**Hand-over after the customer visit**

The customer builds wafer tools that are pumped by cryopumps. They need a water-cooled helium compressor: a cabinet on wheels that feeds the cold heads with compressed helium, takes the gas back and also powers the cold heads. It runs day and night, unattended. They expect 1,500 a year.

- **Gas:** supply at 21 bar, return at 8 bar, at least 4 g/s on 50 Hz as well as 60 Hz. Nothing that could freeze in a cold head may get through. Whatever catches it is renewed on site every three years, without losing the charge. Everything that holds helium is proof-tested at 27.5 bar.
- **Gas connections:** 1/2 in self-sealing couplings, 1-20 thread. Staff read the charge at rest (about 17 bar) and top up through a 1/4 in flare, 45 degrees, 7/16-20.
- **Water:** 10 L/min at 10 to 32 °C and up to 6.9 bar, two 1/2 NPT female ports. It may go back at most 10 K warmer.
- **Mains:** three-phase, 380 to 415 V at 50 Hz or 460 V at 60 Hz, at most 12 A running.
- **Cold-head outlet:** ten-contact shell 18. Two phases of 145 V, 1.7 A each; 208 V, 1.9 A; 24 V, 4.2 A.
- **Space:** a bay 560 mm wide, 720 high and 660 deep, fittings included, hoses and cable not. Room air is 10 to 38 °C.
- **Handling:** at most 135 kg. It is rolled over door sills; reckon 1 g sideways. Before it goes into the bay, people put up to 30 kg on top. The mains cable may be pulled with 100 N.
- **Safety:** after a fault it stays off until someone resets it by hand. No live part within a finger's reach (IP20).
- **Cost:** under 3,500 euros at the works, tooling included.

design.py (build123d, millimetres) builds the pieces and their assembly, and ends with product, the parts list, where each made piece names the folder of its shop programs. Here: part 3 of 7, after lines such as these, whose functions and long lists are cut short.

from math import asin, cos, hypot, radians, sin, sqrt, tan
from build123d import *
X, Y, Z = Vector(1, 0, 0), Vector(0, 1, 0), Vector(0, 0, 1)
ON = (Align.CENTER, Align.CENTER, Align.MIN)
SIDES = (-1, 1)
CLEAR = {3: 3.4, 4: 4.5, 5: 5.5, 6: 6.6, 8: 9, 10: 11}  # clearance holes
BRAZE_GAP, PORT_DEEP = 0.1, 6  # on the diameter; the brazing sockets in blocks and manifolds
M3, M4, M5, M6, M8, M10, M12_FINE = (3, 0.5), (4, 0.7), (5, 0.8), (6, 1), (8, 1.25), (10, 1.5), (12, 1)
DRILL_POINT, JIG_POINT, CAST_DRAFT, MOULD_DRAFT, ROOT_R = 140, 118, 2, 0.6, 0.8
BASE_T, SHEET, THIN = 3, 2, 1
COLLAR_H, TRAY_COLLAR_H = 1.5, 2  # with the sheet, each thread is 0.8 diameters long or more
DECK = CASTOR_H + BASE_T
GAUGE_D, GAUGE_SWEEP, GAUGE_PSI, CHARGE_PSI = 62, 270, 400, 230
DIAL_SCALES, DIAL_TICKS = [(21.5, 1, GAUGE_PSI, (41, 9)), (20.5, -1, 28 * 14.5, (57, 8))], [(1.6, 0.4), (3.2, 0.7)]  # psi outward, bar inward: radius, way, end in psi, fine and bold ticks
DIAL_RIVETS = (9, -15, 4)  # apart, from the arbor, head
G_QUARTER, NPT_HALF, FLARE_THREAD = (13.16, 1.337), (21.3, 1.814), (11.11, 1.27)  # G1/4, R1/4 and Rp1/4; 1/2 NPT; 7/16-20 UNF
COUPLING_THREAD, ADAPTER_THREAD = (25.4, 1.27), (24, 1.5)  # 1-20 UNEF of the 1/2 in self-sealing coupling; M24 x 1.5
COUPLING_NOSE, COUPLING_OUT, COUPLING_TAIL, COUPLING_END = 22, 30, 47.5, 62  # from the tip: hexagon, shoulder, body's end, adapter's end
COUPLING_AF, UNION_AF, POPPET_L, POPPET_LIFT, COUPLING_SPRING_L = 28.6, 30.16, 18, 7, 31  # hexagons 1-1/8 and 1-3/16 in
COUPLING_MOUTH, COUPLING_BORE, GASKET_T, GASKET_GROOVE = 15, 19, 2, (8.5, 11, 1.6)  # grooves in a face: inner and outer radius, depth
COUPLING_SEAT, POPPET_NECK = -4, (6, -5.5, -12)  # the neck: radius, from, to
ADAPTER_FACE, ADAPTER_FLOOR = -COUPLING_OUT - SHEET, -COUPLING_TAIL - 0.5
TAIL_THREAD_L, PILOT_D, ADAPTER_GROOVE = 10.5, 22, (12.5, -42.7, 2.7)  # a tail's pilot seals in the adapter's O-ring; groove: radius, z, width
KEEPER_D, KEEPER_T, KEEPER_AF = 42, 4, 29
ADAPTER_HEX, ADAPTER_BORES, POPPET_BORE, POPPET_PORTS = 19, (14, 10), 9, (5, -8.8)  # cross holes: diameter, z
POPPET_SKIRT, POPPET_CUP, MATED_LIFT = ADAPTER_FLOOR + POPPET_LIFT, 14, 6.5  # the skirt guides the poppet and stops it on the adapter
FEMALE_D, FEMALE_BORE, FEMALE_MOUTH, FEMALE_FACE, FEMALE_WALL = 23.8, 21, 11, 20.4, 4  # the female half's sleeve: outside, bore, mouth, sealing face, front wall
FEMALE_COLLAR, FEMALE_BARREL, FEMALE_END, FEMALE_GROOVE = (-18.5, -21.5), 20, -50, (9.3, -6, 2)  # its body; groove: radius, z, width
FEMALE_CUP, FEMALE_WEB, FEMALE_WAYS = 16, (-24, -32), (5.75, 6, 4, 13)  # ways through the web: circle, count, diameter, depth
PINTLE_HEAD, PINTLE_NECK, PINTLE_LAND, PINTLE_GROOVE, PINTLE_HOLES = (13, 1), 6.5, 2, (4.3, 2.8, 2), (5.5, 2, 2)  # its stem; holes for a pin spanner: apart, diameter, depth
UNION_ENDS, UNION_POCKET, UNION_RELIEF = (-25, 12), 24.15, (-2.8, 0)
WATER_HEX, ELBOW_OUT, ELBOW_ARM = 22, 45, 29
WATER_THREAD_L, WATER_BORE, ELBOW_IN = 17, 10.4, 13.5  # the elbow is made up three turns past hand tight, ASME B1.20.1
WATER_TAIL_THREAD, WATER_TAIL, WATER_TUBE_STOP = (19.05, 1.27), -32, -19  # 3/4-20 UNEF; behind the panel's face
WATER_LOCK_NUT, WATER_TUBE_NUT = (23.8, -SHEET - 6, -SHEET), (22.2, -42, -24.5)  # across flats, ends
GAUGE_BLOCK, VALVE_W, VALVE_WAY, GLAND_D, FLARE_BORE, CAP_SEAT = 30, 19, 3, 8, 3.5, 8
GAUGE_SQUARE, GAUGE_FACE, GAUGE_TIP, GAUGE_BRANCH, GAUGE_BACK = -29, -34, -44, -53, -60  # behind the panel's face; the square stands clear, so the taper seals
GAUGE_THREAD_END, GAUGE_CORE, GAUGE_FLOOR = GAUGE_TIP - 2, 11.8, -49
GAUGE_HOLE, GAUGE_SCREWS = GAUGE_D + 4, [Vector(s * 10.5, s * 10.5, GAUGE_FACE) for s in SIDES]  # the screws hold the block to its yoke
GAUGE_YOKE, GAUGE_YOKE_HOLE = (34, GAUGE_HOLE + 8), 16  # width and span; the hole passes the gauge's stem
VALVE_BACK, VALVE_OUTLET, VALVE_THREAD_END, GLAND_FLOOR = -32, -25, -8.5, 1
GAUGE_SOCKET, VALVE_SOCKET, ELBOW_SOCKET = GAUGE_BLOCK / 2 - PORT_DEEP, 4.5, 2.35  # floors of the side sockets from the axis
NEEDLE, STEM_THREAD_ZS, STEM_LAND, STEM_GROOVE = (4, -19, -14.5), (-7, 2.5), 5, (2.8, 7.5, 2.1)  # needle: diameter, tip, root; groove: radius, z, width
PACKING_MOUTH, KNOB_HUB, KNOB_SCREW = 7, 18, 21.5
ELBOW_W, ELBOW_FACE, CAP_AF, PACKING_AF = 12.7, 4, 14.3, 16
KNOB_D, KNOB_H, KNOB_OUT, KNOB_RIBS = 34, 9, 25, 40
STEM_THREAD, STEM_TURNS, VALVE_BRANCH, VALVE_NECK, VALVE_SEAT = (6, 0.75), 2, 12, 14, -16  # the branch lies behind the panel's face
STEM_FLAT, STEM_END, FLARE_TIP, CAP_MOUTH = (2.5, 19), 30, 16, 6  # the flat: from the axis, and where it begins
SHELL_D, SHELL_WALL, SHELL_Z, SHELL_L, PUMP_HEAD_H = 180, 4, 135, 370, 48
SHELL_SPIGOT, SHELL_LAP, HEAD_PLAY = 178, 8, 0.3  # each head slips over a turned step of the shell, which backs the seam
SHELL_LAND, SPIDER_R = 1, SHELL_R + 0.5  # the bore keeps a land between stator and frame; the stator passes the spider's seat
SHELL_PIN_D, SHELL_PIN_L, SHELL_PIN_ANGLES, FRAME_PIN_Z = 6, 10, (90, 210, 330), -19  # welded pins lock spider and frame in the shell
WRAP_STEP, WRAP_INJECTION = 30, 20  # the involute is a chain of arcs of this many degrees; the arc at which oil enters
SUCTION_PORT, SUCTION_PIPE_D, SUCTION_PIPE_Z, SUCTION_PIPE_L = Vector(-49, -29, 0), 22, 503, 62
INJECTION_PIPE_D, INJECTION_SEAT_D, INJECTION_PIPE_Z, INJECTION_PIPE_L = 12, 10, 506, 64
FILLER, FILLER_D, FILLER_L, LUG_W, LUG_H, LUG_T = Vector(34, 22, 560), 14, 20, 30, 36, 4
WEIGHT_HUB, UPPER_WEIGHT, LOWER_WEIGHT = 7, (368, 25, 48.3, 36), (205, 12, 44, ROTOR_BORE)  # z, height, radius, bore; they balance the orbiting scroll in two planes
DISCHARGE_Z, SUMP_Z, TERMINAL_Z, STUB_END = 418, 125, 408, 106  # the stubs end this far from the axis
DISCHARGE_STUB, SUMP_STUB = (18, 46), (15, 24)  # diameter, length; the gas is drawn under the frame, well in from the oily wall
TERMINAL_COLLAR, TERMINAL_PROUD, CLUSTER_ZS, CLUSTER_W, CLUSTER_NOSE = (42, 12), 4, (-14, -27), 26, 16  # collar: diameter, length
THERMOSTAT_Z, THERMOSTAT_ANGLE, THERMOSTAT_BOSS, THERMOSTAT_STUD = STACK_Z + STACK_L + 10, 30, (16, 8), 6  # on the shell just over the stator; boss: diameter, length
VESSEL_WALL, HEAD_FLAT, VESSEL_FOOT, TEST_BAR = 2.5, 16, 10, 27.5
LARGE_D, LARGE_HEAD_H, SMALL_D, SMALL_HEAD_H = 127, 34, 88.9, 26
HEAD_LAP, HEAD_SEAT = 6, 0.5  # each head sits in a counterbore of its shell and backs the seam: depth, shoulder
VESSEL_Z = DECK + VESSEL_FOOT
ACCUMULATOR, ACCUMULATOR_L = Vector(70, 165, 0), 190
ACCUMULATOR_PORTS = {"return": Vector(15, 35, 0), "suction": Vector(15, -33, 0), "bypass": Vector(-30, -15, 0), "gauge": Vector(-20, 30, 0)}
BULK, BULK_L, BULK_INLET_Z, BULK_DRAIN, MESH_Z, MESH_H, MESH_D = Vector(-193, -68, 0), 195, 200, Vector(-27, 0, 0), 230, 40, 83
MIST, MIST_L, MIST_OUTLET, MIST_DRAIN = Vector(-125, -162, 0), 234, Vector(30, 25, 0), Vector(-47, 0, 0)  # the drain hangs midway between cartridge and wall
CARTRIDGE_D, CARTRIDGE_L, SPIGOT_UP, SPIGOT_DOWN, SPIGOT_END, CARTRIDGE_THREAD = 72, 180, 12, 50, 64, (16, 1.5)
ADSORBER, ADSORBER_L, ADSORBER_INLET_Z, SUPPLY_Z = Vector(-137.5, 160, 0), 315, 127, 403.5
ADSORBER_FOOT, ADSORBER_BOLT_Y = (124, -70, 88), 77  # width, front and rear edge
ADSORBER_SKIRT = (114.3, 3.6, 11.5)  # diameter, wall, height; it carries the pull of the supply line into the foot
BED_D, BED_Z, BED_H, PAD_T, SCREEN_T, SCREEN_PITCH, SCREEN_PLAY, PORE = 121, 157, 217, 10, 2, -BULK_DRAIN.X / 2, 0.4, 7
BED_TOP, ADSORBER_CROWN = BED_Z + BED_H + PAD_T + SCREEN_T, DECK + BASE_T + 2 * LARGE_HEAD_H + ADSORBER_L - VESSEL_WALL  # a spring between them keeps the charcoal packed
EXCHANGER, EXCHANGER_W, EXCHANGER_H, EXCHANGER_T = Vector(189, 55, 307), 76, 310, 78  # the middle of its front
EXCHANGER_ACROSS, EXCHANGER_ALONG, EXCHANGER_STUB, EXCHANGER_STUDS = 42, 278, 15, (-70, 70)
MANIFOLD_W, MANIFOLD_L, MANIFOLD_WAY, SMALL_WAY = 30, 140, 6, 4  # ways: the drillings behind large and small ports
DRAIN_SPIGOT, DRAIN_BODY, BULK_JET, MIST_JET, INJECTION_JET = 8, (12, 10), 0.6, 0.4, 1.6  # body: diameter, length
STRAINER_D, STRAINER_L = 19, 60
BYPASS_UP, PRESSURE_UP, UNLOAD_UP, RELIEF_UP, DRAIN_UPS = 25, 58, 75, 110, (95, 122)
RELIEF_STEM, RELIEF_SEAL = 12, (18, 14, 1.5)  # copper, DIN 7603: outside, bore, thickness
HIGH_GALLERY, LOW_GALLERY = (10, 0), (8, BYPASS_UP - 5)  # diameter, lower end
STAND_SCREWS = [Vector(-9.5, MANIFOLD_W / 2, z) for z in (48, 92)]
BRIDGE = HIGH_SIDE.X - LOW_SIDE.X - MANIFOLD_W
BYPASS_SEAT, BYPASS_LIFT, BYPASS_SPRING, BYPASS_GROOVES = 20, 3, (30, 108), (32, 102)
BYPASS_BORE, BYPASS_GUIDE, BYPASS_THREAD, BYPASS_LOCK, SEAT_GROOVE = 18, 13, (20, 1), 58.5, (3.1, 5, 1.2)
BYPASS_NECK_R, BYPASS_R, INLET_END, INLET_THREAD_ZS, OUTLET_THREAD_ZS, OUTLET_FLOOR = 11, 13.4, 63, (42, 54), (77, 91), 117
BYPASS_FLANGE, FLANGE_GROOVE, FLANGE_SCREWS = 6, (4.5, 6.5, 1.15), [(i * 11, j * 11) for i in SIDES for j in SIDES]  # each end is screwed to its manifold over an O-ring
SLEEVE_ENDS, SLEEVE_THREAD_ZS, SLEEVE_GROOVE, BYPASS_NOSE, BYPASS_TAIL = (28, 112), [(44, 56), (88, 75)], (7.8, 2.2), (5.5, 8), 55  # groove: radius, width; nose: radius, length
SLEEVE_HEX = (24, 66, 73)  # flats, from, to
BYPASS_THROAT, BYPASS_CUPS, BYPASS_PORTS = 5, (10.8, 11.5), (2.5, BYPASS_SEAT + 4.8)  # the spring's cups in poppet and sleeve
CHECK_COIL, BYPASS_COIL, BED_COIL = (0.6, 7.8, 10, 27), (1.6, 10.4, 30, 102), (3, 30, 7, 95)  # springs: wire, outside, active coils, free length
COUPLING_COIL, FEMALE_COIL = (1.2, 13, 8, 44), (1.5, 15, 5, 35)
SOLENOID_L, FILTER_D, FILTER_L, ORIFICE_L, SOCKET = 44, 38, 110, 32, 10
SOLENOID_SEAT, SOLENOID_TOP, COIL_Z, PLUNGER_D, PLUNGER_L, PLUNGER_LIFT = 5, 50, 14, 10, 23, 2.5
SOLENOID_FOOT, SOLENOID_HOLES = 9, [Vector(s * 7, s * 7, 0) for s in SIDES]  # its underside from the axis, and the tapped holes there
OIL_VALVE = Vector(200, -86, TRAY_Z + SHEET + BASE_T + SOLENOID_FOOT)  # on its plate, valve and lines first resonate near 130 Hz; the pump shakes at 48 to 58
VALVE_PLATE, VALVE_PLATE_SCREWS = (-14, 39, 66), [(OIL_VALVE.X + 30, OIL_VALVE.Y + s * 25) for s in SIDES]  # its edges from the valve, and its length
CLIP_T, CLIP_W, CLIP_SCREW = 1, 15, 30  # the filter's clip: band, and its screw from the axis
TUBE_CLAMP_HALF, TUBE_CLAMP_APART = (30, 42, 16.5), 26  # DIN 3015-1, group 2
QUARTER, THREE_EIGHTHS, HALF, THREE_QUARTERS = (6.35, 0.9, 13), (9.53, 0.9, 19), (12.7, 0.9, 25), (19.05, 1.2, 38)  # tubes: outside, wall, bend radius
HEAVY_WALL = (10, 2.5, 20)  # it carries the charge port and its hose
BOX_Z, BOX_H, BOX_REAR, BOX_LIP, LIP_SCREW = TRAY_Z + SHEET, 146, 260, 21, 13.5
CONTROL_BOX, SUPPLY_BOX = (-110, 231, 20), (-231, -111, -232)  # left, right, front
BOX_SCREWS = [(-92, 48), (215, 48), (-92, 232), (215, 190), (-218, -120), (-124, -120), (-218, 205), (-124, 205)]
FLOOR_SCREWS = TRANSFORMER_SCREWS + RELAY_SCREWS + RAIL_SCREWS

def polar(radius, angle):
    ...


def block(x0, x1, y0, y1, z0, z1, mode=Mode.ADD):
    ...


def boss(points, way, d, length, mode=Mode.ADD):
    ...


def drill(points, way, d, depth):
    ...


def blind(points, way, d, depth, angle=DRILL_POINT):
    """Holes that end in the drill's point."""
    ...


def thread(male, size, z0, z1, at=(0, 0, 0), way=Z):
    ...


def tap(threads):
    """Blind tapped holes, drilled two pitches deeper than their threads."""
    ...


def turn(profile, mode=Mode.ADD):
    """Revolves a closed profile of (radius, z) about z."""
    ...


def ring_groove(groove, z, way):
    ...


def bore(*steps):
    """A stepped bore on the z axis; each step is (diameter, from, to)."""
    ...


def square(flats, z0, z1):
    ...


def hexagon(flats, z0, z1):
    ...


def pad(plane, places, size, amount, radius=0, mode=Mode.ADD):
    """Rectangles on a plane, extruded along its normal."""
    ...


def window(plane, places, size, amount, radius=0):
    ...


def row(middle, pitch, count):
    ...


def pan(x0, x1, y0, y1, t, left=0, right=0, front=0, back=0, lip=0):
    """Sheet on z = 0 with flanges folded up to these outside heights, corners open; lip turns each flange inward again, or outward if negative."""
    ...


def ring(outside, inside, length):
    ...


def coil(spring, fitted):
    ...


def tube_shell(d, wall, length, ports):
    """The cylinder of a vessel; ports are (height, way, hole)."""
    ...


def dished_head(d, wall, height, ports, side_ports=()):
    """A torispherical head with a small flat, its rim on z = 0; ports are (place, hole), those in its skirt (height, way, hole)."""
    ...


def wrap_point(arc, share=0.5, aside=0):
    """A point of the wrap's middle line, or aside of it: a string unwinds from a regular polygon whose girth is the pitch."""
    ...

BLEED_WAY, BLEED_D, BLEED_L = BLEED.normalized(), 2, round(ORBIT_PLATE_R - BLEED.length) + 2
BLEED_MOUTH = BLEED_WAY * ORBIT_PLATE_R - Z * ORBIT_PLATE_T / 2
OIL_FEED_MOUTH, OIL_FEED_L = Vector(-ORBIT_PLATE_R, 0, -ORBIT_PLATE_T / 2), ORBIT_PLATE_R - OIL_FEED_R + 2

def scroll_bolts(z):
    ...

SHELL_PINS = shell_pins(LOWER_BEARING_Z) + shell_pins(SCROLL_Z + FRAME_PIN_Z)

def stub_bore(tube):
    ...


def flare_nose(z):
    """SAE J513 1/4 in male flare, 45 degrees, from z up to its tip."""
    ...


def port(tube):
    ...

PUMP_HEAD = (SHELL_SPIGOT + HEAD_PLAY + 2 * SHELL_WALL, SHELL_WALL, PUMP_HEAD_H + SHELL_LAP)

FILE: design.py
LARGE_HEAD, SMALL_HEAD = [(d - 2 * (VESSEL_WALL - HEAD_SEAT) - HEAD_PLAY, VESSEL_WALL, height + HEAD_LAP) for d, height in ((LARGE_D, LARGE_HEAD_H), (SMALL_D, SMALL_HEAD_H))]
HEADS = {  # diameter, wall, height, ports
    "pump bottom": (*PUMP_HEAD, [], [(SHELL_Z + SHELL_LAP - SUMP_Z, Y, SUMP_STUB[0] + 0.2)]),
    "pump top": (*PUMP_HEAD, [(SUCTION_PORT, SUCTION_PIPE_D + 0.2), (wrap_point(WRAP_INJECTION), INJECTION_PIPE_D + 0.2), (FILLER - Z * FILLER.Z, FILLER_D + 0.2)]),
    "vessel head": (*LARGE_HEAD, []),
    "accumulator top": (*LARGE_HEAD, [(place, port(tube)) for place, tube in zip(ACCUMULATOR_PORTS.values(), (HALF, THREE_QUARTERS, THREE_EIGHTHS, QUARTER))]),
    "mist separator top": (*LARGE_HEAD, [(Vector(), 20.1), (MIST_OUTLET, port(HALF)), (MIST_DRAIN, port(QUARTER))]),
    "bulk separator bottom": (*SMALL_HEAD, []),
    "bulk separator top": (*SMALL_HEAD, [(Vector(), port(HALF)), (BULK_DRAIN, port(QUARTER))]),
}
SHELLS = {  # diameter, wall, length, ports
    "pump": (SHELL_D, SHELL_WALL + SHELL_LAND, SHELL_L, [(z - SHELL_Z, way, d + BRAZE_GAP) for z, way, d in ((DISCHARGE_Z, X, DISCHARGE_STUB[0]), (TERMINAL_Z, -X, TERMINAL_COLLAR[0]))]
             + [(mouth.Z - SHELL_Z, -way, SHELL_PIN_D + 0.2) for mouth, way in SHELL_PINS]),
    "accumulator": (LARGE_D, VESSEL_WALL, ACCUMULATOR_L, []),
    "mist separator": (LARGE_D, VESSEL_WALL, MIST_L, []),
    "bulk separator": (SMALL_D, VESSEL_WALL, BULK_L, [(BULK_INLET_Z - VESSEL_Z - SMALL_HEAD_H, Y, port(HALF))]),
    "adsorber": (LARGE_D, VESSEL_WALL, ADSORBER_L, [(z - DECK - BASE_T - LARGE_HEAD_H, way, 19.1) for z, way in ((ADSORBER_INLET_Z, -Y), (SUPPLY_Z, Y))]),
}


def make_large_head():
    return dished_head(*HEADS["vessel head"])


def make_accumulator_top():
    return dished_head(*HEADS["accumulator top"])


def make_mist_top():
    return dished_head(*HEADS["mist separator top"])


def make_bulk_bottom():
    return dished_head(*HEADS["bulk separator bottom"])


def make_bulk_top():
    return dished_head(*HEADS["bulk separator top"])


def vessel_shell(name):
    d, wall, length, _ = SHELLS[name]
    with BuildPart() as shell:
        add(tube_shell(*SHELLS[name]))
        drill([Z * z for z in (0, length - HEAD_LAP)], Z, d - 2 * (wall - HEAD_SEAT), HEAD_LAP)
    return shell.part


def make_accumulator_shell():
    return vessel_shell("accumulator")


def make_mist_shell():
    return vessel_shell("mist separator")


def make_bulk_shell():
    return vessel_shell("bulk separator")


def make_adsorber_shell():
    return vessel_shell("adsorber")


def make_adsorber_skirt():
    return tube_shell(*ADSORBER_SKIRT, [])

def make_vessel_foot():
    with BuildPart() as foot:
        Cylinder(HEAD_FLAT, VESSEL_FOOT, align=ON)
        chamfer(foot.edges().sort_by(Axis.Z)[0], 0.5)
        bore((M10[0], 0, VESSEL_FOOT))
    return foot.part


def make_adsorber_foot():
    wide, front, rear = ADSORBER_FOOT
    with BuildPart() as foot:
        pad(Plane.XY, [(0, (front + rear) / 2)], (wide, rear - front), BASE_T, 6)
        bore((24, 0, BASE_T))  # plug weld
        drill([(0, ADSORBER_BOLT_Y)], Z, 7, BASE_T)
    return foot.part


def screen(d, hole, pitch):
    """A perforated disc."""
    reach = int(d / pitch / 2)
    with BuildPart() as disc:
        with BuildSketch():
            Circle(d / 2)
            with Locations(*[(i * pitch, j * pitch) for i in range(-reach, reach + 1) for j in range(-reach, reach + 1) if hypot(i, j) * pitch < d / 2 - hole]):
                Circle(hole / 2, mode=Mode.SUBTRACT)
        extrude(amount=SCREEN_T)
    return disc.part


def make_adsorber_screen():
    return screen(LARGE_D - 2 * VESSEL_WALL - SCREEN_PLAY, PORE, SCREEN_PITCH)


def make_bulk_screen():
    return screen(SMALL_D - 2 * VESSEL_WALL - SCREEN_PLAY, 8, SCREEN_PITCH)  # the drain passes one of its holes


def porous_bed(d, height):
    return ring(d, PORE, height)


def make_mesh_pad():
    with BuildPart() as mesh:
        add(porous_bed(MESH_D, MESH_H))
        drill([BULK_DRAIN], Z, 8, MESH_H)
    return mesh.part


def make_fibre_pad():
    return porous_bed(BED_D, PAD_T)


def make_charcoal():
    return porous_bed(BED_D, BED_H)


def make_bed_spring():
    return coil(BED_COIL, ADSORBER_CROWN - BED_TOP)


def make_cartridge_spigot():
    """Its collar sits on the head's top, z = 0; the cartridge screws on its end."""
    r = CARTRIDGE_THREAD[0] / 2
    with BuildPart() as spigot:
        turn([(0, SPIGOT_UP), (11.5, SPIGOT_UP), (12, SPIGOT_UP - 0.5), (12, 0), (10, 0), (10, -SPIGOT_DOWN), (r - 1.1, -SPIGOT_DOWN), (r - 1.1, -SPIGOT_DOWN - 3), (r, -SPIGOT_DOWN - 3),
              (r, 1 - SPIGOT_END), (r - 1, -SPIGOT_END), (0, -SPIGOT_END)])
        bore((stub_bore(HALF), SPIGOT_UP, -SPIGOT_END), (port(HALF), SPIGOT_UP, SPIGOT_UP - SOCKET))
    return spigot.part


def make_cartridge():
    """Glass fibre between two caps; the gas passes outward."""
    with BuildPart() as cartridge:
        boss([(0, 0, 0)], -Z, CARTRIDGE_D - 3, CARTRIDGE_L)
        boss([(0, 0, 0), (0, 0, 8 - CARTRIDGE_L)], -Z, CARTRIDGE_D, 8)
        bore((CARTRIDGE_THREAD[0], 0, -12), (44, -12, 8 - CARTRIDGE_L))
        for way in (Y, -Y):  # its pores
            drill([Z * z for z in row(-CARTRIDGE_L / 2, 30, 5)], way, PORE, CARTRIDGE_D)
    return cartridge.part


# Exchanger and valves

def exchanger_port(side, end):
    """In the exchanger's own frame, on its front; side 1 is the helium's, -1 the oil's."""
    return Vector(side * EXCHANGER_ACROSS / 2, 0, end * EXCHANGER_ALONG / 2)


def make_exchanger():
    """Brazed plates: helium and oil enter at the front, water at the back."""
    front, back = [exchanger_port(i, j) for i in SIDES for j in SIDES], [exchanger_port(s, -s) + Y * EXCHANGER_T for s in SIDES]
    with BuildPart() as exchanger:
        pad(Plane.XZ, [(0, 0)], (EXCHANGER_W - 2, EXCHANGER_H - 2), -EXCHANGER_T, 15)
        for y in row(EXCHANGER_T / 2, 7.5, 10):  # the plates' rims
            pad(Plane.XZ.offset(2.5 - y), [(0, 0)], (EXCHANGER_W, EXCHANGER_H), -5, 16)
        boss(front, -Y, 18, EXCHANGER_STUB)
        boss(back, Y, 18, EXCHANGER_STUB)
        boss([(0, EXCHANGER_T, z) for z in EXCHANGER_STUDS], Y, 6, 12)
        for ports, way, tube in ((front[:2], Y, THREE_EIGHTHS), (front[2:], Y, HALF), (back, -Y, HALF)):
            drill([p - way * EXCHANGER_STUB for p in ports], way, port(tube), SOCKET)
            drill([p - way * EXCHANGER_STUB for p in ports], way, tube[0] - 2 * tube[1], EXCHANGER_STUB + 30)
        window(Plane.XZ.offset(-26), [(s * 18, 0) for s in SIDES], (30, EXCHANGER_H - 14), -12, 12)
        window(Plane.XZ.offset(-40), [(0, 0)], (EXCHANGER_W - 10, EXCHANGER_H - 14), -12, 12)
    return exchanger.part


def make_oil_filter():
    with BuildPart() as part:
        turn([(0, 0), (7, 0), (7, 14), (FILTER_D / 2, 26), (FILTER_D / 2, FILTER_L - 26), (7, FILTER_L - 14), (7, FILTER_L), (0, FILTER_L)])
        bore((7.5, 0, FILTER_L), (FILTER_D - 3, 27, FILTER_L - 27), (port(THREE_EIGHTHS), 0, SOCKET), (port(THREE_EIGHTHS), FILTER_L - SOCKET, FILTER_L))
    return part.part


def make_filter_clip():
    """A band round the filter; both its ends lie under one screw."""
    r = FILTER_D / 2 + CLIP_T
    with BuildPart() as clip:
        Cylinder(r, CLIP_W)
        block(r - 2 * CLIP_T, r, 0, -CLIP_SCREW - 7, -CLIP_W / 2, CLIP_W / 2)
        Hole(FILTER_D / 2)
        drill([(r, -CLIP_SCREW, 0)], -X, CLEAR[5], 2 * CLIP_T)
    return clip.part


def make_tube_clamp():
    """One of two halves; the tube runs along x on z = 0."""
    with BuildPart() as half:
        pad(Plane.XY, [(0, 0)], TUBE_CLAMP_HALF[:2], TUBE_CLAMP_HALF[2], 2)
        drill([X * -TUBE_CLAMP_HALF[0] / 2], X, HALF[0], TUBE_CLAMP_HALF[0])
        drill([(0, y) for y in row(0, TUBE_CLAMP_APART, 2)], Z, CLEAR[6], TUBE_CLAMP_HALF[2])
    return half.part


def make_solenoid_valve():
    """Flow toward +x: up into the room round the plunger, and down through the seat."""
    with BuildPart() as valve:
        block(-12, 12, -11, 11, -SOLENOID_FOOT, COIL_Z)
        boss([X * -SOLENOID_L / 2], X, 14, SOLENOID_L)
        boss([Z * COIL_Z], Z, PLUNGER_D + 2, SOLENOID_TOP - COIL_Z)
        drill([X * -4.5], -X, MANIFOLD_WAY, SOLENOID_L)
        drill([X * -6.8], Z, SMALL_WAY, SOLENOID_SEAT)
        drill([X * -2.5], X, MANIFOLD_WAY, SOLENOID_L)
        drill([X * -SOLENOID_L / 2, X * (SOLENOID_L / 2 - SOCKET)], X, port(THREE_EIGHTHS), SOCKET)
        bore((SMALL_WAY, 0, SOLENOID_SEAT), (18, SOLENOID_SEAT, COIL_Z - 3), (PLUNGER_D, SOLENOID_SEAT, SOLENOID_SEAT + PLUNGER_L + PLUNGER_LIFT), (M4[0], SOLENOID_TOP - 8, SOLENOID_TOP))
        drill([hole - Z * SOLENOID_FOOT for hole in SOLENOID_HOLES], Z, M4[0], 7)
    return valve.part


def make_valve_plate():
    """About the oil valve, which it holds to the tray."""
    inner, outer, length = VALVE_PLATE
    with BuildPart() as plate:
        pad(Plane.XY, [((inner + outer) / 2, 0)], (outer - inner, length), BASE_T, 4)
        drill([(y, -x) for x, y, _ in SOLENOID_HOLES], Z, CLEAR[4], BASE_T)
        drill([(x - OIL_VALVE.X, y - OIL_VALVE.Y) for x, y in VALVE_PLATE_SCREWS], Z, CLEAR[5], BASE_T)
    return plate.part


def make_plunger():
    """Its nose on z = 0."""
    r = PLUNGER_D / 2 - 0.05
    with BuildPart() as plunger:
        turn([(0, 0), (3, 0), (r, 3), (r, PLUNGER_L), (0, PLUNGER_L)])
        block(r - 1.5, r, -0.75, 0.75, 0, PLUNGER_L, Mode.SUBTRACT)  # vents the room above it
    return plunger.part


def make_solenoid_coil():
    with BuildPart() as part:
        pad(Plane.XY, [(0, 0)], (32, 36), 38, 6)
        bore((12.2, 0, 36), (CLEAR[4], 36, 38))
        pad(Plane.XZ.offset(18), [(s * 6, 26) for s in SIDES], (6.3, 0.8), 8)  # spade terminals
    return part.part


def make_relief_valve():
    with BuildPart() as valve:
        turn([(0, -RELIEF_STEM), (G_QUARTER[0] / 2, -RELIEF_STEM), (G_QUARTER[0] / 2, 0), (8.5, 0), (8.5, 30), (7, 32), (0, 32)])
        hexagon(19, 0, 9)
        bore((6, -RELIEF_STEM, 4), (9, 20, 32))
    return valve.part


def make_pressure_switch():
    with BuildPart() as switch:
        turn([(0, -RELIEF_STEM), (G_QUARTER[0] / 2, -RELIEF_STEM), (G_QUARTER[0] / 2, 0), (10.5, 0), (10.5, 29), (9.5, 30), (0, 30)])
        hexagon(22, 0, 10)
        bore((3, -RELIEF_STEM, 4))
        pad(Plane.XY.offset(30), [(0, s * 4.5) for s in SIDES], (6.3, 0.8), 8)
    return switch.part


def thermal_switch(tube):
    """A snap disc on a spring clip; the tube runs along y."""
    r = tube[0] / 2
    with BuildPart() as switch:
        boss([Y * -8], Y, 2 * r + 1, 16)
        boss([Z * (r - 1)], Z, 16, 13)
        drill([Y * -10], Y, 2 * r - 0.04, 20)
        block(-r - 1, r + 1, -10, 10, -0.4 * r, -r - 1, Mode.SUBTRACT)
        pad(Plane.XY.offset(r + 12), [(0, s * 4.5) for s in SIDES], (6.3, 0.8), 8)
    return switch.part


def make_helium_switch():
    return thermal_switch(HALF)


def make_oil_switch():
    return thermal_switch(THREE_EIGHTHS)


def manifold(toward, gallery):
    """A square bar with its gallery and the ports of the bypass and the unload line."""
    with BuildPart() as bar:
        Box(MANIFOLD_W, MANIFOLD_W, MANIFOLD_L, align=ON)
        bore((*gallery, MANIFOLD_L))
        drill([Z * BYPASS_UP, Z * UNLOAD_UP], toward, MANIFOLD_WAY, MANIFOLD_W)
        drill([Z * UNLOAD_UP + toward * (MANIFOLD_W / 2 - PORT_DEEP)], toward, port(THREE_EIGHTHS), PORT_DEEP)
    return bar.part


def make_high_manifold():
    with BuildPart() as part:
        add(manifold(-X, HIGH_GALLERY))
        bore((port(HALF), 0, SOCKET), (port(HALF), MANIFOLD_L - SOCKET, MANIFOLD_L))
        tap(THREADS["High manifold"])
    return part.part


def make_low_manifold():
    with BuildPart() as part:
        add(manifold(X, LOW_GALLERY))
        tap(THREADS["Low manifold"])
        bore((port(THREE_EIGHTHS), MANIFOLD_L - SOCKET, MANIFOLD_L))
        drill([Z * z for z in DRAIN_UPS], -Y, SMALL_WAY, MANIFOLD_W)
        drill([(0, -MANIFOLD_W / 2, z) for z in DRAIN_UPS], Y, DRAIN_SPIGOT + BRAZE_GAP, PORT_DEEP)
    return part.part


def drain_orifice(jet):
    """The manifold's face on z = 0; the strainer is brazed on its nose, far from the jet."""
    spigot, nose, (d, body) = DRAIN_SPIGOT / 2, QUARTER[0] / 2, DRAIN_BODY
    top = body + SOCKET
    with BuildPart() as fitting:
        turn([(0, -PORT_DEEP), (spigot - 0.5, -PORT_DEEP), (spigot, 0.5 - PORT_DEEP), (spigot, 0), (d / 2, 0), (d / 2, body), (nose, body), (nose, top - 0.5), (nose - 0.5, top), (0, top)])
        blind([Z * top], -Z, SMALL_WAY, top + PORT_DEEP - 2)
        bore((jet, -PORT_DEEP, 0))
    return fitting.part


def make_bulk_orifice():
    return drain_orifice(BULK_JET)


def make_mist_orifice():
    return drain_orifice(MIST_JET)


def make_strainer():
    """A spun copper body; its gauze lies in the wide middle, clear of both brazing sockets."""
    r, neck, middle = STRAINER_D / 2, SOCKET + 2, STRAINER_L / 2
    half = [(port(QUARTER) / 2, 0), (port(QUARTER) / 2, SOCKET), (2.3, SOCKET), (2.3, neck), (r - 1, neck + 7), (r - 1, middle), (r, middle), (r, neck + 6), (4.5, neck), (4.5, 0)]
    with BuildPart() as strainer:
        turn(half)
        mirror(about=Plane.XY.offset(middle))
        boss([Z * middle], Z, STRAINER_D - 1, 1)
        drill([(x, y, middle) for x in row(0, 4, 3) for y in row(0, 4, 3)], Z, 3, 1)  # the gauze
    return strainer.part


def make_injection_orifice():
    with BuildPart() as fitting:
        turn([(0, 0), (6, 0), (7, 1), (7, ORIFICE_L - 1), (6, ORIFICE_L), (0, ORIFICE_L)])
        bore((port(THREE_EIGHTHS), 0, SOCKET), (MANIFOLD_WAY, SOCKET, 12), (INJECTION_JET, 12, 16), (SMALL_WAY, 16, ORIFICE_L), (port(QUARTER), ORIFICE_L - SOCKET, ORIFICE_L))
    return fitting.part


def bypass_housing(face, way, floor, thread_end, mouth):
    """A square flange with its seal's groove, and a barrel that is bored for the sleeve's O-ring and threaded behind a relief."""
    r, major, relief = BYPASS_BORE / 2, BYPASS_THREAD[0], thread_end - way * 2
    square(MANIFOLD_W, face, face + way * BYPASS_FLANGE)
    turn([(0, face), (BYPASS_NECK_R, face), (BYPASS_NECK_R, relief - way * 4), (BYPASS_R, relief - way * 4), (BYPASS_R, mouth - way * 0.5), (BYPASS_R - 0.5, mouth), (0, mouth)])
    turn([(0, floor), (r, floor), (r, relief - way * 1.5), (r + 0.5, relief), (0, relief)], Mode.SUBTRACT)
    bore((major + 0.2, relief, thread_end), (major, thread_end, mouth))
    ring_groove(FLANGE_GROOVE, face, way)
    drill([(x, y, face) for x, y in FLANGE_SCREWS], Z * way, CLEAR[4], BYPASS_FLANGE)


def make_bypass_inlet():
    """All pieces of the bypass valve have z = 0 on the high manifold's face."""
    start, end = INLET_THREAD_ZS
    with BuildPart() as housing:
        bypass_housing(0, 1, BYPASS_SEAT, start, INLET_END)
        bore((BYPASS_THROAT, 0, BYPASS_SEAT), (BYPASS_THREAD[0] + 0.5, end, INLET_END))
        drill([Z * BYPASS_LOCK], Y, M4[0], BYPASS_R + 1)
    return housing.part


def make_bypass_sleeve():
    """It is screwed into both housings and carries the gas's thrust between them. Both threads are right-handed, so turning it sets the spring and leaves the valve's length alone."""
    r, crest, (nose, tail), ((start, _), (end, _)) = BYPASS_BORE / 2 - 0.05, BYPASS_THREAD[0] / 2, SLEEVE_ENDS, SLEEVE_THREAD_ZS
    with BuildPart() as sleeve:
        turn([(0, nose), (r - 0.55, nose), (r, nose + 1), (r, start), (crest, start + 1), (crest, end - 1), (r, end), (r, tail - 1), (r - 0.55, tail), (0, tail)])
        hexagon(*SLEEVE_HEX)
        for z in BYPASS_GROOVES:
            ring_groove((SLEEVE_GROOVE[0], crest, SLEEVE_GROOVE[1]), z, 1)
        bore((BYPASS_GUIDE, nose, BYPASS_TAIL + BYPASS_LIFT), (BYPASS_CUPS[1], BYPASS_TAIL, BYPASS_SPRING[1]), (MANIFOLD_WAY, BYPASS_SPRING[1], tail))
    return sleeve.part


def make_bypass_outlet():
    mouth, end = OUTLET_THREAD_ZS
    with BuildPart() as housing:
        bypass_housing(BRIDGE, -1, OUTLET_FLOOR, end, mouth)
        bore((MANIFOLD_WAY, OUTLET_FLOOR, BRIDGE))
    return housing.part


def cross_ports(d, z):
    for way in (X, Y):
        drill([Z * z - way * 7], way, d, 14)


def make_bypass_poppet():
    z, r, (face, cone) = BYPASS_SEAT, BYPASS_GUIDE / 2 - 0.04, BYPASS_NOSE
    with BuildPart() as poppet:
        turn([(0, z), (face, z), (r, z + cone), (r, BYPASS_TAIL), (0, BYPASS_TAIL)])
        bore((BYPASS_CUPS[0], BYPASS_SPRING[0], BYPASS_TAIL), (MANIFOLD_WAY, z + 3, BYPASS_TAIL))
        ring_groove(SEAT_GROOVE, z, 1)
        cross_ports(*BYPASS_PORTS)
    return poppet.part


def make_bypass_spring():
    return coil(BYPASS_COIL, BYPASS_SPRING[1] - BYPASS_SPRING[0])


# Self-sealing couplings: the mating face on z = 0

def make_coupling_plug():
    """Under its hexagon lie the thread that draws the adapter up, and the pilot on which the adapter's O-ring seals."""
    r, tail, pilot, thread_end, end = COUPLING_THREAD[0] / 2, ADAPTER_THREAD[0] / 2, (PILOT_D - 0.05) / 2, -COUPLING_OUT - TAIL_THREAD_L, -COUPLING_TAIL
    with BuildPart() as plug:
        turn([(0, 0), (r - 0.8, 0), (r, -0.8), (r, -COUPLING_NOSE), (0, -COUPLING_NOSE)])
        hexagon(COUPLING_AF, -COUPLING_OUT, -COUPLING_NOSE)
        turn([(0, -COUPLING_OUT), (tail, -COUPLING_OUT), (tail, thread_end + 1), (pilot, thread_end), (pilot, end + 1.5), (pilot - 0.5, end), (0, end)])
        turn([(0, 0), (COUPLING_MOUTH / 2, 0), (COUPLING_MOUTH / 2, COUPLING_SEAT), (COUPLING_BORE / 2, COUPLING_SEAT - 2), (COUPLING_BORE / 2, -COUPLING_TAIL), (0, -COUPLING_TAIL)], Mode.SUBTRACT)
        ring_groove(GASKET_GROOVE, 0, -1)
    return plug.part


def make_coupling_socket():
    """The female half's body, brazed on its line. It carries a fixed stem and a sliding sleeve: the nut takes four turns, then the sleeve seals
    on the plug's gasket, and only then does the thread push sleeve and poppet open"""
    r, collar, barrel, (front, back), (root, groove, wide) = FEMALE_BORE / 2 - 0.05, FEMALE_D / 2, FEMALE_BARREL / 2, FEMALE_COLLAR, FEMALE_GROOVE
    circle, count, way, deep = FEMALE_WAYS
    with BuildPart() as body:
        turn([(0, -FEMALE_WALL), (r - 0.3, -FEMALE_WALL), (r, -FEMALE_WALL - 0.5), (r, front), (collar, front), (collar, back), (barrel, back), (barrel, FEMALE_END + 1), (barrel - 1, FEMALE_END), (0, FEMALE_END)])
        ring_groove((root, collar, wide), groove, -1)
        bore((FEMALE_CUP, 0, FEMALE_WEB[0]), (M5[0], *FEMALE_WEB), (stub_bore(HALF), FEMALE_WEB[1], FEMALE_END), (port(HALF), FEMALE_END + SOCKET, FEMALE_END))
        blind([polar(circle, k * 360 / count) + Z * FEMALE_WEB[0] for k in range(count)], -Z, way, deep)
    return body.part


def make_socket_sleeve():
    """Its bore is wider than its sealing face, so the gas presses it on the gasket. Uncoupled, it slides out over the stem's O-ring and stops on its head"""
    r, inner, end = FEMALE_D / 2, FEMALE_BORE / 2, FEMALE_COLLAR[0] + 0.5
    with BuildPart() as sleeve:
        turn([(0, 0), (FEMALE_FACE / 2, 0), (r, -1.5), (r, end), (inner + 0.5, end), (inner, end + 1.5), (inner, -FEMALE_WALL), (FEMALE_MOUTH / 2 + 0.4, -FEMALE_WALL), (FEMALE_MOUTH / 2, 0.7 - FEMALE_WALL), (0, 0.7 - FEMALE_WALL)])
        bore((FEMALE_MOUTH, 0, -FEMALE_WALL), (PINTLE_HEAD[0] + 0.2, 0, -PINTLE_HEAD[1]))
    return sleeve.part


def make_socket_stem():
    """Its head holds the plug's poppet open"""
    (d, thick), land, neck, r, (shoulder, end), (root, groove, wide) = PINTLE_HEAD, FEMALE_MOUTH / 2 - 0.05, PINTLE_NECK / 2, M5[0] / 2, FEMALE_WEB, PINTLE_GROOVE
    with BuildPart() as stem:
        turn([(0, MATED_LIFT), (d / 2, MATED_LIFT), (d / 2, MATED_LIFT - thick), (land, MATED_LIFT - thick), (land, PINTLE_LAND), (neck, 0), (neck, shoulder), (r, shoulder), (r, end + 0.5), (r - 0.5, end), (0, end)])
        ring_groove((root, d, wide), groove, 1)
        ring_groove((r - 0.5, neck, 1.5), shoulder, -1)  # the thread's relief
        blind([(x, 0, MATED_LIFT) for x in row(0, PINTLE_HOLES[0], 2)], -Z, *PINTLE_HOLES[1:], JIG_POINT)
    return stem.part


def make_socket_spring():
    return coil(FEMALE_COIL, -FEMALE_WALL - FEMALE_WEB[0])


def make_union_nut():
    with BuildPart() as nut:  # a spanner reaches it with the left side cover off
        hexagon(UNION_AF, *UNION_ENDS)
        bore((FEMALE_BARREL + 0.3, *UNION_ENDS), (UNION_POCKET, FEMALE_COLLAR[1], UNION_RELIEF[0]), (COUPLING_THREAD[0] + 0.2, *UNION_RELIEF), (COUPLING_THREAD[0], UNION_RELIEF[1], UNION_ENDS[1]))
    return nut.part


def make_coupling_adapter():
    """Takes the tail of a coupling and clamps the panel; its own tail is brazed on a tube or welded into the adsorber.
    The O-ring seals radially, whatever the panel's thickness"""
    face, (root, groove, wide) = ADAPTER_FACE, ADAPTER_GROOVE
    with BuildPart() as adapter:
        hexagon(COUPLING_AF, face - ADAPTER_HEX, face)
        boss([Z * face], -Z, 19, COUPLING_END + face)
        bore((ADAPTER_THREAD[0] + 0.4, face, face - 1), (ADAPTER_THREAD[0], face, THREADS["Coupling adapter"][0]["to"].Z), (PILOT_D, face, ADAPTER_FLOOR),
             (ADAPTER_BORES[0], face, -POPPET_L - COUPLING_SPRING_L), (ADAPTER_BORES[1], face, -COUPLING_END), (port(HALF), SOCKET - COUPLING_END, -COUPLING_END))
        bore((2 * root, groove, groove - wide))
    return adapter.part


def make_adapter_keeper():
    """Tacked behind the gas panel, it takes the spanner's torque off the brazed tube"""
    with BuildPart() as keeper:
        with BuildSketch():
            Circle(KEEPER_D / 2)
            RegularPolygon(KEEPER_AF / 2, 6, major_radius=False, mode=Mode.SUBTRACT)
        extrude(amount=KEEPER_T)
    return keeper.part


def make_plug_poppet():
    nose, guide, (neck, head, skirt) = COUPLING_MOUTH / 2 - 0.05, COUPLING_BORE / 2 - 0.05, POPPET_NECK
    with BuildPart() as part:
        turn([(0, 0), (nose, 0), (nose, COUPLING_SEAT), (nose + 0.45, COUPLING_SEAT - 0.45), (nose + 0.45, head), (neck, head), (neck, skirt), (guide, skirt), (guide, POPPET_SKIRT), (0, POPPET_SKIRT)])
        ring_groove((nose - 1.2, nose, 2), -1, -1)
        bore((POPPET_BORE, -POPPET_L, head), (POPPET_CUP, POPPET_SKIRT, -POPPET_L))
        cross_ports(*POPPET_PORTS)
    return part.part


def make_coupling_spring():
    return coil(COUPLING_COIL, COUPLING_SPRING_L)


def make_mated_spring():
    return coil(COUPLING_COIL, COUPLING_SPRING_L - MATED_LIFT)


def make_coupling_gasket():
    """Its rim holds it in the groove; the mating half squeezes it by a fifth."""
    return ring(2 * GASKET_GROOVE[1] + 0.06, 2 * GASKET_GROOVE[0] + 1.8, GASKET_T)


# Fittings of the gas panel: its face on z = 0

def make_gauge_case():
    with BuildPart() as case:
        turn([(0, -21), (GAUGE_D / 2 - 2, -21), (GAUGE_D / 2, -19), (GAUGE_D / 2, 5), (GAUGE_D / 2 - 1, 5), (GAUGE_D / 2 - 1, 1), (1, 1), (1, 3.6), (2, 3.6), (2, 4.2), (0, 4.2)])
        square(14, GAUGE_SQUARE, -21)
        boss([Z * GAUGE_SQUARE], -Z, G_QUARTER[0], GAUGE_SQUARE - GAUGE_TIP)  # R1/4, ISO 7-1, set with anaerobic sealant; the taper is drawn parallel
        bore((2.5, GAUGE_TIP, GAUGE_SQUARE + 4))
    return case.part


def make_gauge_dial():
    with BuildPart() as dial:
        add(ring(GAUGE_D - 2.1, 2.2, 1))
        with BuildSketch(Plane.XY.offset(1)):
            for radius, way, psi, counts in DIAL_SCALES:
                arc = GAUGE_SWEEP * psi / GAUGE_PSI
                for count, (long, wide) in zip(counts, DIAL_TICKS):
                    with PolarLocations(radius + way * long / 2, count, 90 + GAUGE_SWEEP / 2 - arc, arc, endpoint=True):
                        Rectangle(long, wide)
        extrude(amount=-1, mode=Mode.SUBTRACT)
        boss([(x, DIAL_RIVETS[1], 1) for x in row(0, DIAL_RIVETS[0], 2)], Z, DIAL_RIVETS[2], 0.6)
    return dial.part


def make_gauge_pointer():
    with BuildPart() as pointer:
        with BuildSketch():
            Polygon((-2.8, -12), (2.8, -12), (1.2, 0), (0.3, 24), (-0.3, 24), (-1.2, 0), align=None)
            Circle(3.8)
            Circle(1.03, mode=Mode.SUBTRACT)
        extrude(amount=0.5)
    return pointer.part


def make_gauge_window():
    with BuildPart() as cap:
        Cylinder(GAUGE_D / 2 + 1.5, 7.5, align=ON)
        fillet(cap.edges().sort_by(Axis.Z)[-1], 2)
        bore((GAUGE_D, 0, 5), (GAUGE_D - 2, 5, 6))
    return cap.part


def make_gauge_yoke():
    """It stands on the panel's back and carries the block; the gauge passes freely through the panel"""
    wide, span = GAUGE_YOKE
    with BuildPart() as yoke:
        add(pan(-wide / 2, wide / 2, -span / 2, span / 2, SHEET, front=-GAUGE_FACE - SHEET, back=-GAUGE_FACE - SHEET))
        bore((GAUGE_YOKE_HOLE, 0, SHEET))
        drill([(x, y) for x, y, _ in GAUGE_SCREWS], Z, CLEAR[4], SHEET)
    return yoke.part


def make_gauge_block():
    with BuildPart() as part:
        square(GAUGE_BLOCK, GAUGE_BACK, GAUGE_FACE)
        bore((G_QUARTER[0], GAUGE_FACE, GAUGE_THREAD_END), (GAUGE_CORE, GAUGE_FACE, GAUGE_FLOOR))  # Rp1/4, ISO 7-1
        tap(THREADS["Gauge block"][1:])
        blind([Z * GAUGE_FACE], -Z, MANIFOLD_WAY, GAUGE_FACE - GAUGE_BRANCH + 3)
        for way in (X, Y):
            drill([Z * GAUGE_BRANCH], way, SMALL_WAY, GAUGE_BLOCK)
            drill([Z * GAUGE_BRANCH + way * GAUGE_SOCKET], way, port(QUARTER), PORT_DEEP)
    return part.part


def make_valve_body():
    r, gland = M12_FINE[0] / 2, GLAND_D / 2
    with BuildPart() as body:
        square(VALVE_W, VALVE_BACK, -SHEET)
        turn([(0, -SHEET), (r, -SHEET), (r, VALVE_NECK - 0.7), (r - 0.7, VALVE_NECK), (gland + 0.4, VALVE_NECK), (gland, VALVE_NECK - 1), (gland, GLAND_FLOOR), (0, GLAND_FLOOR)])
        bore((STEM_THREAD[0], VALVE_THREAD_END, GLAND_FLOOR), (STEM_THREAD[0] - STEM_THREAD[1], VALVE_SEAT, 0), (VALVE_WAY, VALVE_BACK, VALVE_SEAT), (port(QUARTER), VALVE_BACK, VALVE_OUTLET))
        drill([Z * -VALVE_BRANCH], Y, VALVE_WAY, VALVE_W)
        drill([(0, VALVE_SOCKET, -VALVE_BRANCH)], Y, port(HEAVY_WALL), VALVE_W)
    return body.part


def make_valve_stem():
    """Needle, thread, gland with its O-ring, and the shank for the knob; fully open, the gland meets the packing nut."""
    (needle, tip, root), start, (floor, groove, wide) = NEEDLE, STEM_THREAD_ZS[0], STEM_GROOVE
    r, gland, top = STEM_THREAD[0] / 2, GLAND_D / 2 - 0.05, VALVE_NECK - STEM_TURNS * STEM_THREAD[1]
    with BuildPart() as stem:
        turn([(0, tip), (0.5, tip), (needle / 2, root), (needle / 2, start), (r, start + 1), (r, STEM_LAND - 1), (gland, STEM_LAND), (gland, top), (r, top), (r, STEM_END), (0, STEM_END)])
        chamfer(stem.edges().sort_by(Axis.Z)[-1], 0.3)
        ring_groove((floor, GLAND_D, wide), groove, 1)
        block(-r, r, -STEM_FLAT[0], -r, STEM_FLAT[1], STEM_END, Mode.SUBTRACT)  # flat for the knob's screw
    return stem.part

def make_packing_nut():
    with BuildPart() as nut:
        hexagon(PACKING_AF, PACKING_MOUTH, VALVE_NECK + 2)
        bore((M12_FINE[0], PACKING_MOUTH, VALVE_NECK), (M12_FINE[0] + 0.2, VALVE_NECK - 2, VALVE_NECK), (STEM_THREAD[0] + 0.2, VALVE_NECK, VALVE_NECK + 2))
    return nut.part


def make_panel_nut():
    with BuildPart() as nut:
        hexagon(15, 0, 3)
        bore((12, 0, 3))
    return nut.part


def make_valve_knob():
    r, top = KNOB_D / 2, KNOB_OUT + KNOB_H
    with BuildPart() as knob:
        turn([(0, KNOB_HUB), (8, KNOB_HUB), (8, KNOB_OUT), (r, KNOB_OUT), (r, top - 1), (r - 1, top), (12.5, top), (12, top - 0.5), (1.5, top - 0.5), (0, top - 1)])
        drill([polar(KNOB_D / 2 + 0.1, k * 360 / KNOB_RIBS) + Z * KNOB_OUT for k in range(KNOB_RIBS)], Z, 1.5, KNOB_H)
        bore((STEM_THREAD[0] + 0.05, KNOB_HUB, STEM_END))
        drill([Z * KNOB_SCREW], -Y, M4[0], 8)
    return knob.part


def make_flare_elbow():
    with BuildPart() as elbow:
        square(ELBOW_W, -VALVE_BRANCH - 7, ELBOW_FACE)
        flare_nose(ELBOW_FACE)
        blind([Z * FLARE_TIP], -Z, FLARE_BORE, FLARE_TIP + VALVE_BRANCH + 2)
        drill([Z * -VALVE_BRANCH], -Y, VALVE_WAY, 7)
        drill([(0, -ELBOW_SOCKET, -VALVE_BRANCH)], -Y, port(HEAVY_WALL), ELBOW_W / 2)
    return elbow.part


def make_flare_cap():
    seat, r = FLARE_TIP - 1.4, CAP_SEAT / 2
    with BuildPart() as cap:
        hexagon(CAP_AF, CAP_MOUTH, FLARE_TIP)
        turn([(0, FLARE_TIP), (0.48 * CAP_AF, FLARE_TIP), (4.5, FLARE_TIP + 4), (0, FLARE_TIP + 4)])
        bore((FLARE_THREAD[0], CAP_MOUTH, seat), (FLARE_THREAD[0] + 0.2, seat - 2.2, seat))
        turn([(0, seat), (r, seat), (0, seat + r)], Mode.SUBTRACT)
    return cap.part


def make_water_socket():
    """A bulkhead connector: a lock nut on its straight tail clamps the panel, its 1/2 NPT thread only seals. The taper is drawn parallel"""
    with BuildPart() as socket:
        hexagon(COUPLING_AF, 0, WATER_HEX)
        boss([(0, 0, 0)], -Z, WATER_TAIL_THREAD[0], -WATER_TAIL)
        bore((NPT_HALF[0], WATER_HEX, WATER_HEX - WATER_THREAD_L), (WATER_BORE, WATER_HEX, WATER_TAIL), (port(HALF), WATER_TUBE_STOP, WATER_TAIL))
    return socket.part


def make_water_lock_nut():
    with BuildPart() as nut:
        hexagon(*WATER_LOCK_NUT)
        bore((WATER_TAIL_THREAD[0], *WATER_LOCK_NUT[1:]))
    return nut.part


def make_water_tube_nut():
    """Drawn in one with the ferrules that it swages onto the tube"""
    with BuildPart() as nut:
        hexagon(*WATER_TUBE_NUT)
        bore((WATER_TAIL_THREAD[0], WATER_TAIL, WATER_TUBE_NUT[2]), (HALF[0], *WATER_TUBE_NUT[1:]))
    return nut.part


def make_water_elbow():
    """1/2 NPT at both ends; the free one points along +x."""
    with BuildPart() as elbow:
        boss([Z * (WATER_HEX - ELBOW_IN)], Z, NPT_HALF[0], ELBOW_IN + 5)
        boss([Z * WATER_HEX], Z, 18, ELBOW_OUT - WATER_HEX + 9)
        fillet(elbow.edges().sort_by(Axis.Z)[-1], 6)
        boss([Z * ELBOW_OUT], X, 17, ELBOW_ARM)
        boss([(ELBOW_ARM, 0, ELBOW_OUT)], -X, NPT_HALF[0] - 1.3, 13)
        pad(Plane.XZ.offset(-9.5), [(0, ELBOW_OUT - 5)], (11, 16), 19, 2)  # spanner pads
        for s in SIDES:
            drill([(0, s * 9.5, ELBOW_OUT - 2)], -s * Y, 5, 0.3)  # a round dimple in each
        bore((WATER_BORE, WATER_HEX - ELBOW_IN, ELBOW_OUT + 5))
        drill([Z * ELBOW_OUT], X, 10, ELBOW_ARM)
    return elbow.part


# The threads of the made pieces, each from where its tool enters

def inside(box, places):
    return [place for place in places if box[0] < place[0] < box[1]]


def lid_screws(box):
    return [(x, y) for x in (box[0] + 20, box[1] - 20) for y in (box[2] + LIP_SCREW, BOX_REAR - LIP_SCREW)]


def manifold_threads(side, port_up):
    """For the stand, for the bypass valve's flange on that side, and the G1/4 port in front."""
    return [*[thread(False, M5, 0, 10, place, -Y) for place in STAND_SCREWS], *[thread(False, M4, 0, 8, (side * MANIFOLD_W / 2, y, BYPASS_UP + z), X * -side) for y, z in FLANGE_SCREWS],
            thread(False, G_QUARTER, 0, 11.5, (0, -MANIFOLD_W / 2, port_up), Y)]


THREADS = {
    "Pump frame": [thread(False, M6, 0, -15, place) for place in scroll_bolts(0)],
    "Orbiting scroll": [thread(False, M4, 0, 6, BLEED_MOUTH, -BLEED_WAY), thread(False, M4, 0, 6, OIL_FEED_MOUTH, X)],
    **{name: [thread(False, M5, hole / 2 + WEIGHT_HUB, hole / 2, Z * high / 2, -X)] for name, (_, high, _, hole) in (("Upper weight", UPPER_WEIGHT), ("Lower weight", LOWER_WEIGHT))},
    "Oil filler": [thread(True, FLARE_THREAD, FLARE_TIP - 2.7, 3)],
    "Thermostat boss": [thread(False, M4, THERMOSTAT_BOSS[1], 0)],
    "Vessel foot": [thread(False, M10, 0, VESSEL_FOOT)],
    "Cartridge spigot": [thread(True, CARTRIDGE_THREAD, -SPIGOT_END, -SPIGOT_DOWN - 2.5)],
    "High manifold": manifold_threads(-1, RELIEF_UP),
    "Low manifold": manifold_threads(1, PRESSURE_UP),
    "Bypass inlet": [thread(False, BYPASS_THREAD, *INLET_THREAD_ZS[::-1]), thread(False, M4, BYPASS_R, BYPASS_THREAD[0] / 2, Z * BYPASS_LOCK, Y)],
    "Bypass outlet": [thread(False, BYPASS_THREAD, *OUTLET_THREAD_ZS)],
    "Bypass sleeve": [thread(True, BYPASS_THREAD, *ends) for ends in SLEEVE_THREAD_ZS],
    "Coupling plug": [thread(True, COUPLING_THREAD, 0, 3 - COUPLING_NOSE), thread(True, ADAPTER_THREAD, -COUPLING_OUT - TAIL_THREAD_L, -COUPLING_OUT - 2.5)],
    "Coupling socket": [thread(False, M5, *FEMALE_WEB)],
    "Socket stem": [thread(True, M5, FEMALE_WEB[1], FEMALE_WEB[0] - 1.2)],
    "Coupling adapter": [thread(False, ADAPTER_THREAD, ADAPTER_FACE - 1, -COUPLING_OUT - TAIL_THREAD_L - 0.5)],
    "Union nut": [thread(False, COUPLING_THREAD, UNION_ENDS[1], UNION_RELIEF[1])],
    "Gauge block": [thread(False, G_QUARTER, GAUGE_FACE, GAUGE_THREAD_END), *[thread(False, M4, 0, -8, place) for place in GAUGE_SCREWS]],
    "Charge valve body": [thread(True, M12_FINE, VALVE_NECK, 0), thread(False, STEM_THREAD, GLAND_FLOOR, VALVE_THREAD_END)],
    "Charge valve stem": [thread(True, STEM_THREAD, *STEM_THREAD_ZS)],
    "Packing nut": [thread(False, M12_FINE, PACKING_MOUTH, VALVE_NECK - 2)],
    "Flare elbow": [thread(True, FLARE_THREAD, FLARE_TIP - 2.7, CAP_MOUTH)],
    "Flare cap": [thread(False, FLARE_THREAD, CAP_MOUTH, FLARE_TIP - 3.6)],
    "Top tray": [thread(False, M5, SHEET, -TRAY_COLLAR_H, place) for place in BOX_SCREWS + VALVE_PLATE_SCREWS],
    **{name: [*[thread(False, M4, SHEET, -COLLAR_H, place) for place in inside(box, FLOOR_SCREWS)], *[thread(False, M4, BOX_H, BOX_H - SHEET - COLLAR_H, place) for place in lid_screws(box)]]
       for name, box in (("Control chassis", CONTROL_BOX), ("Supply chassis", SUPPLY_BOX))},
}
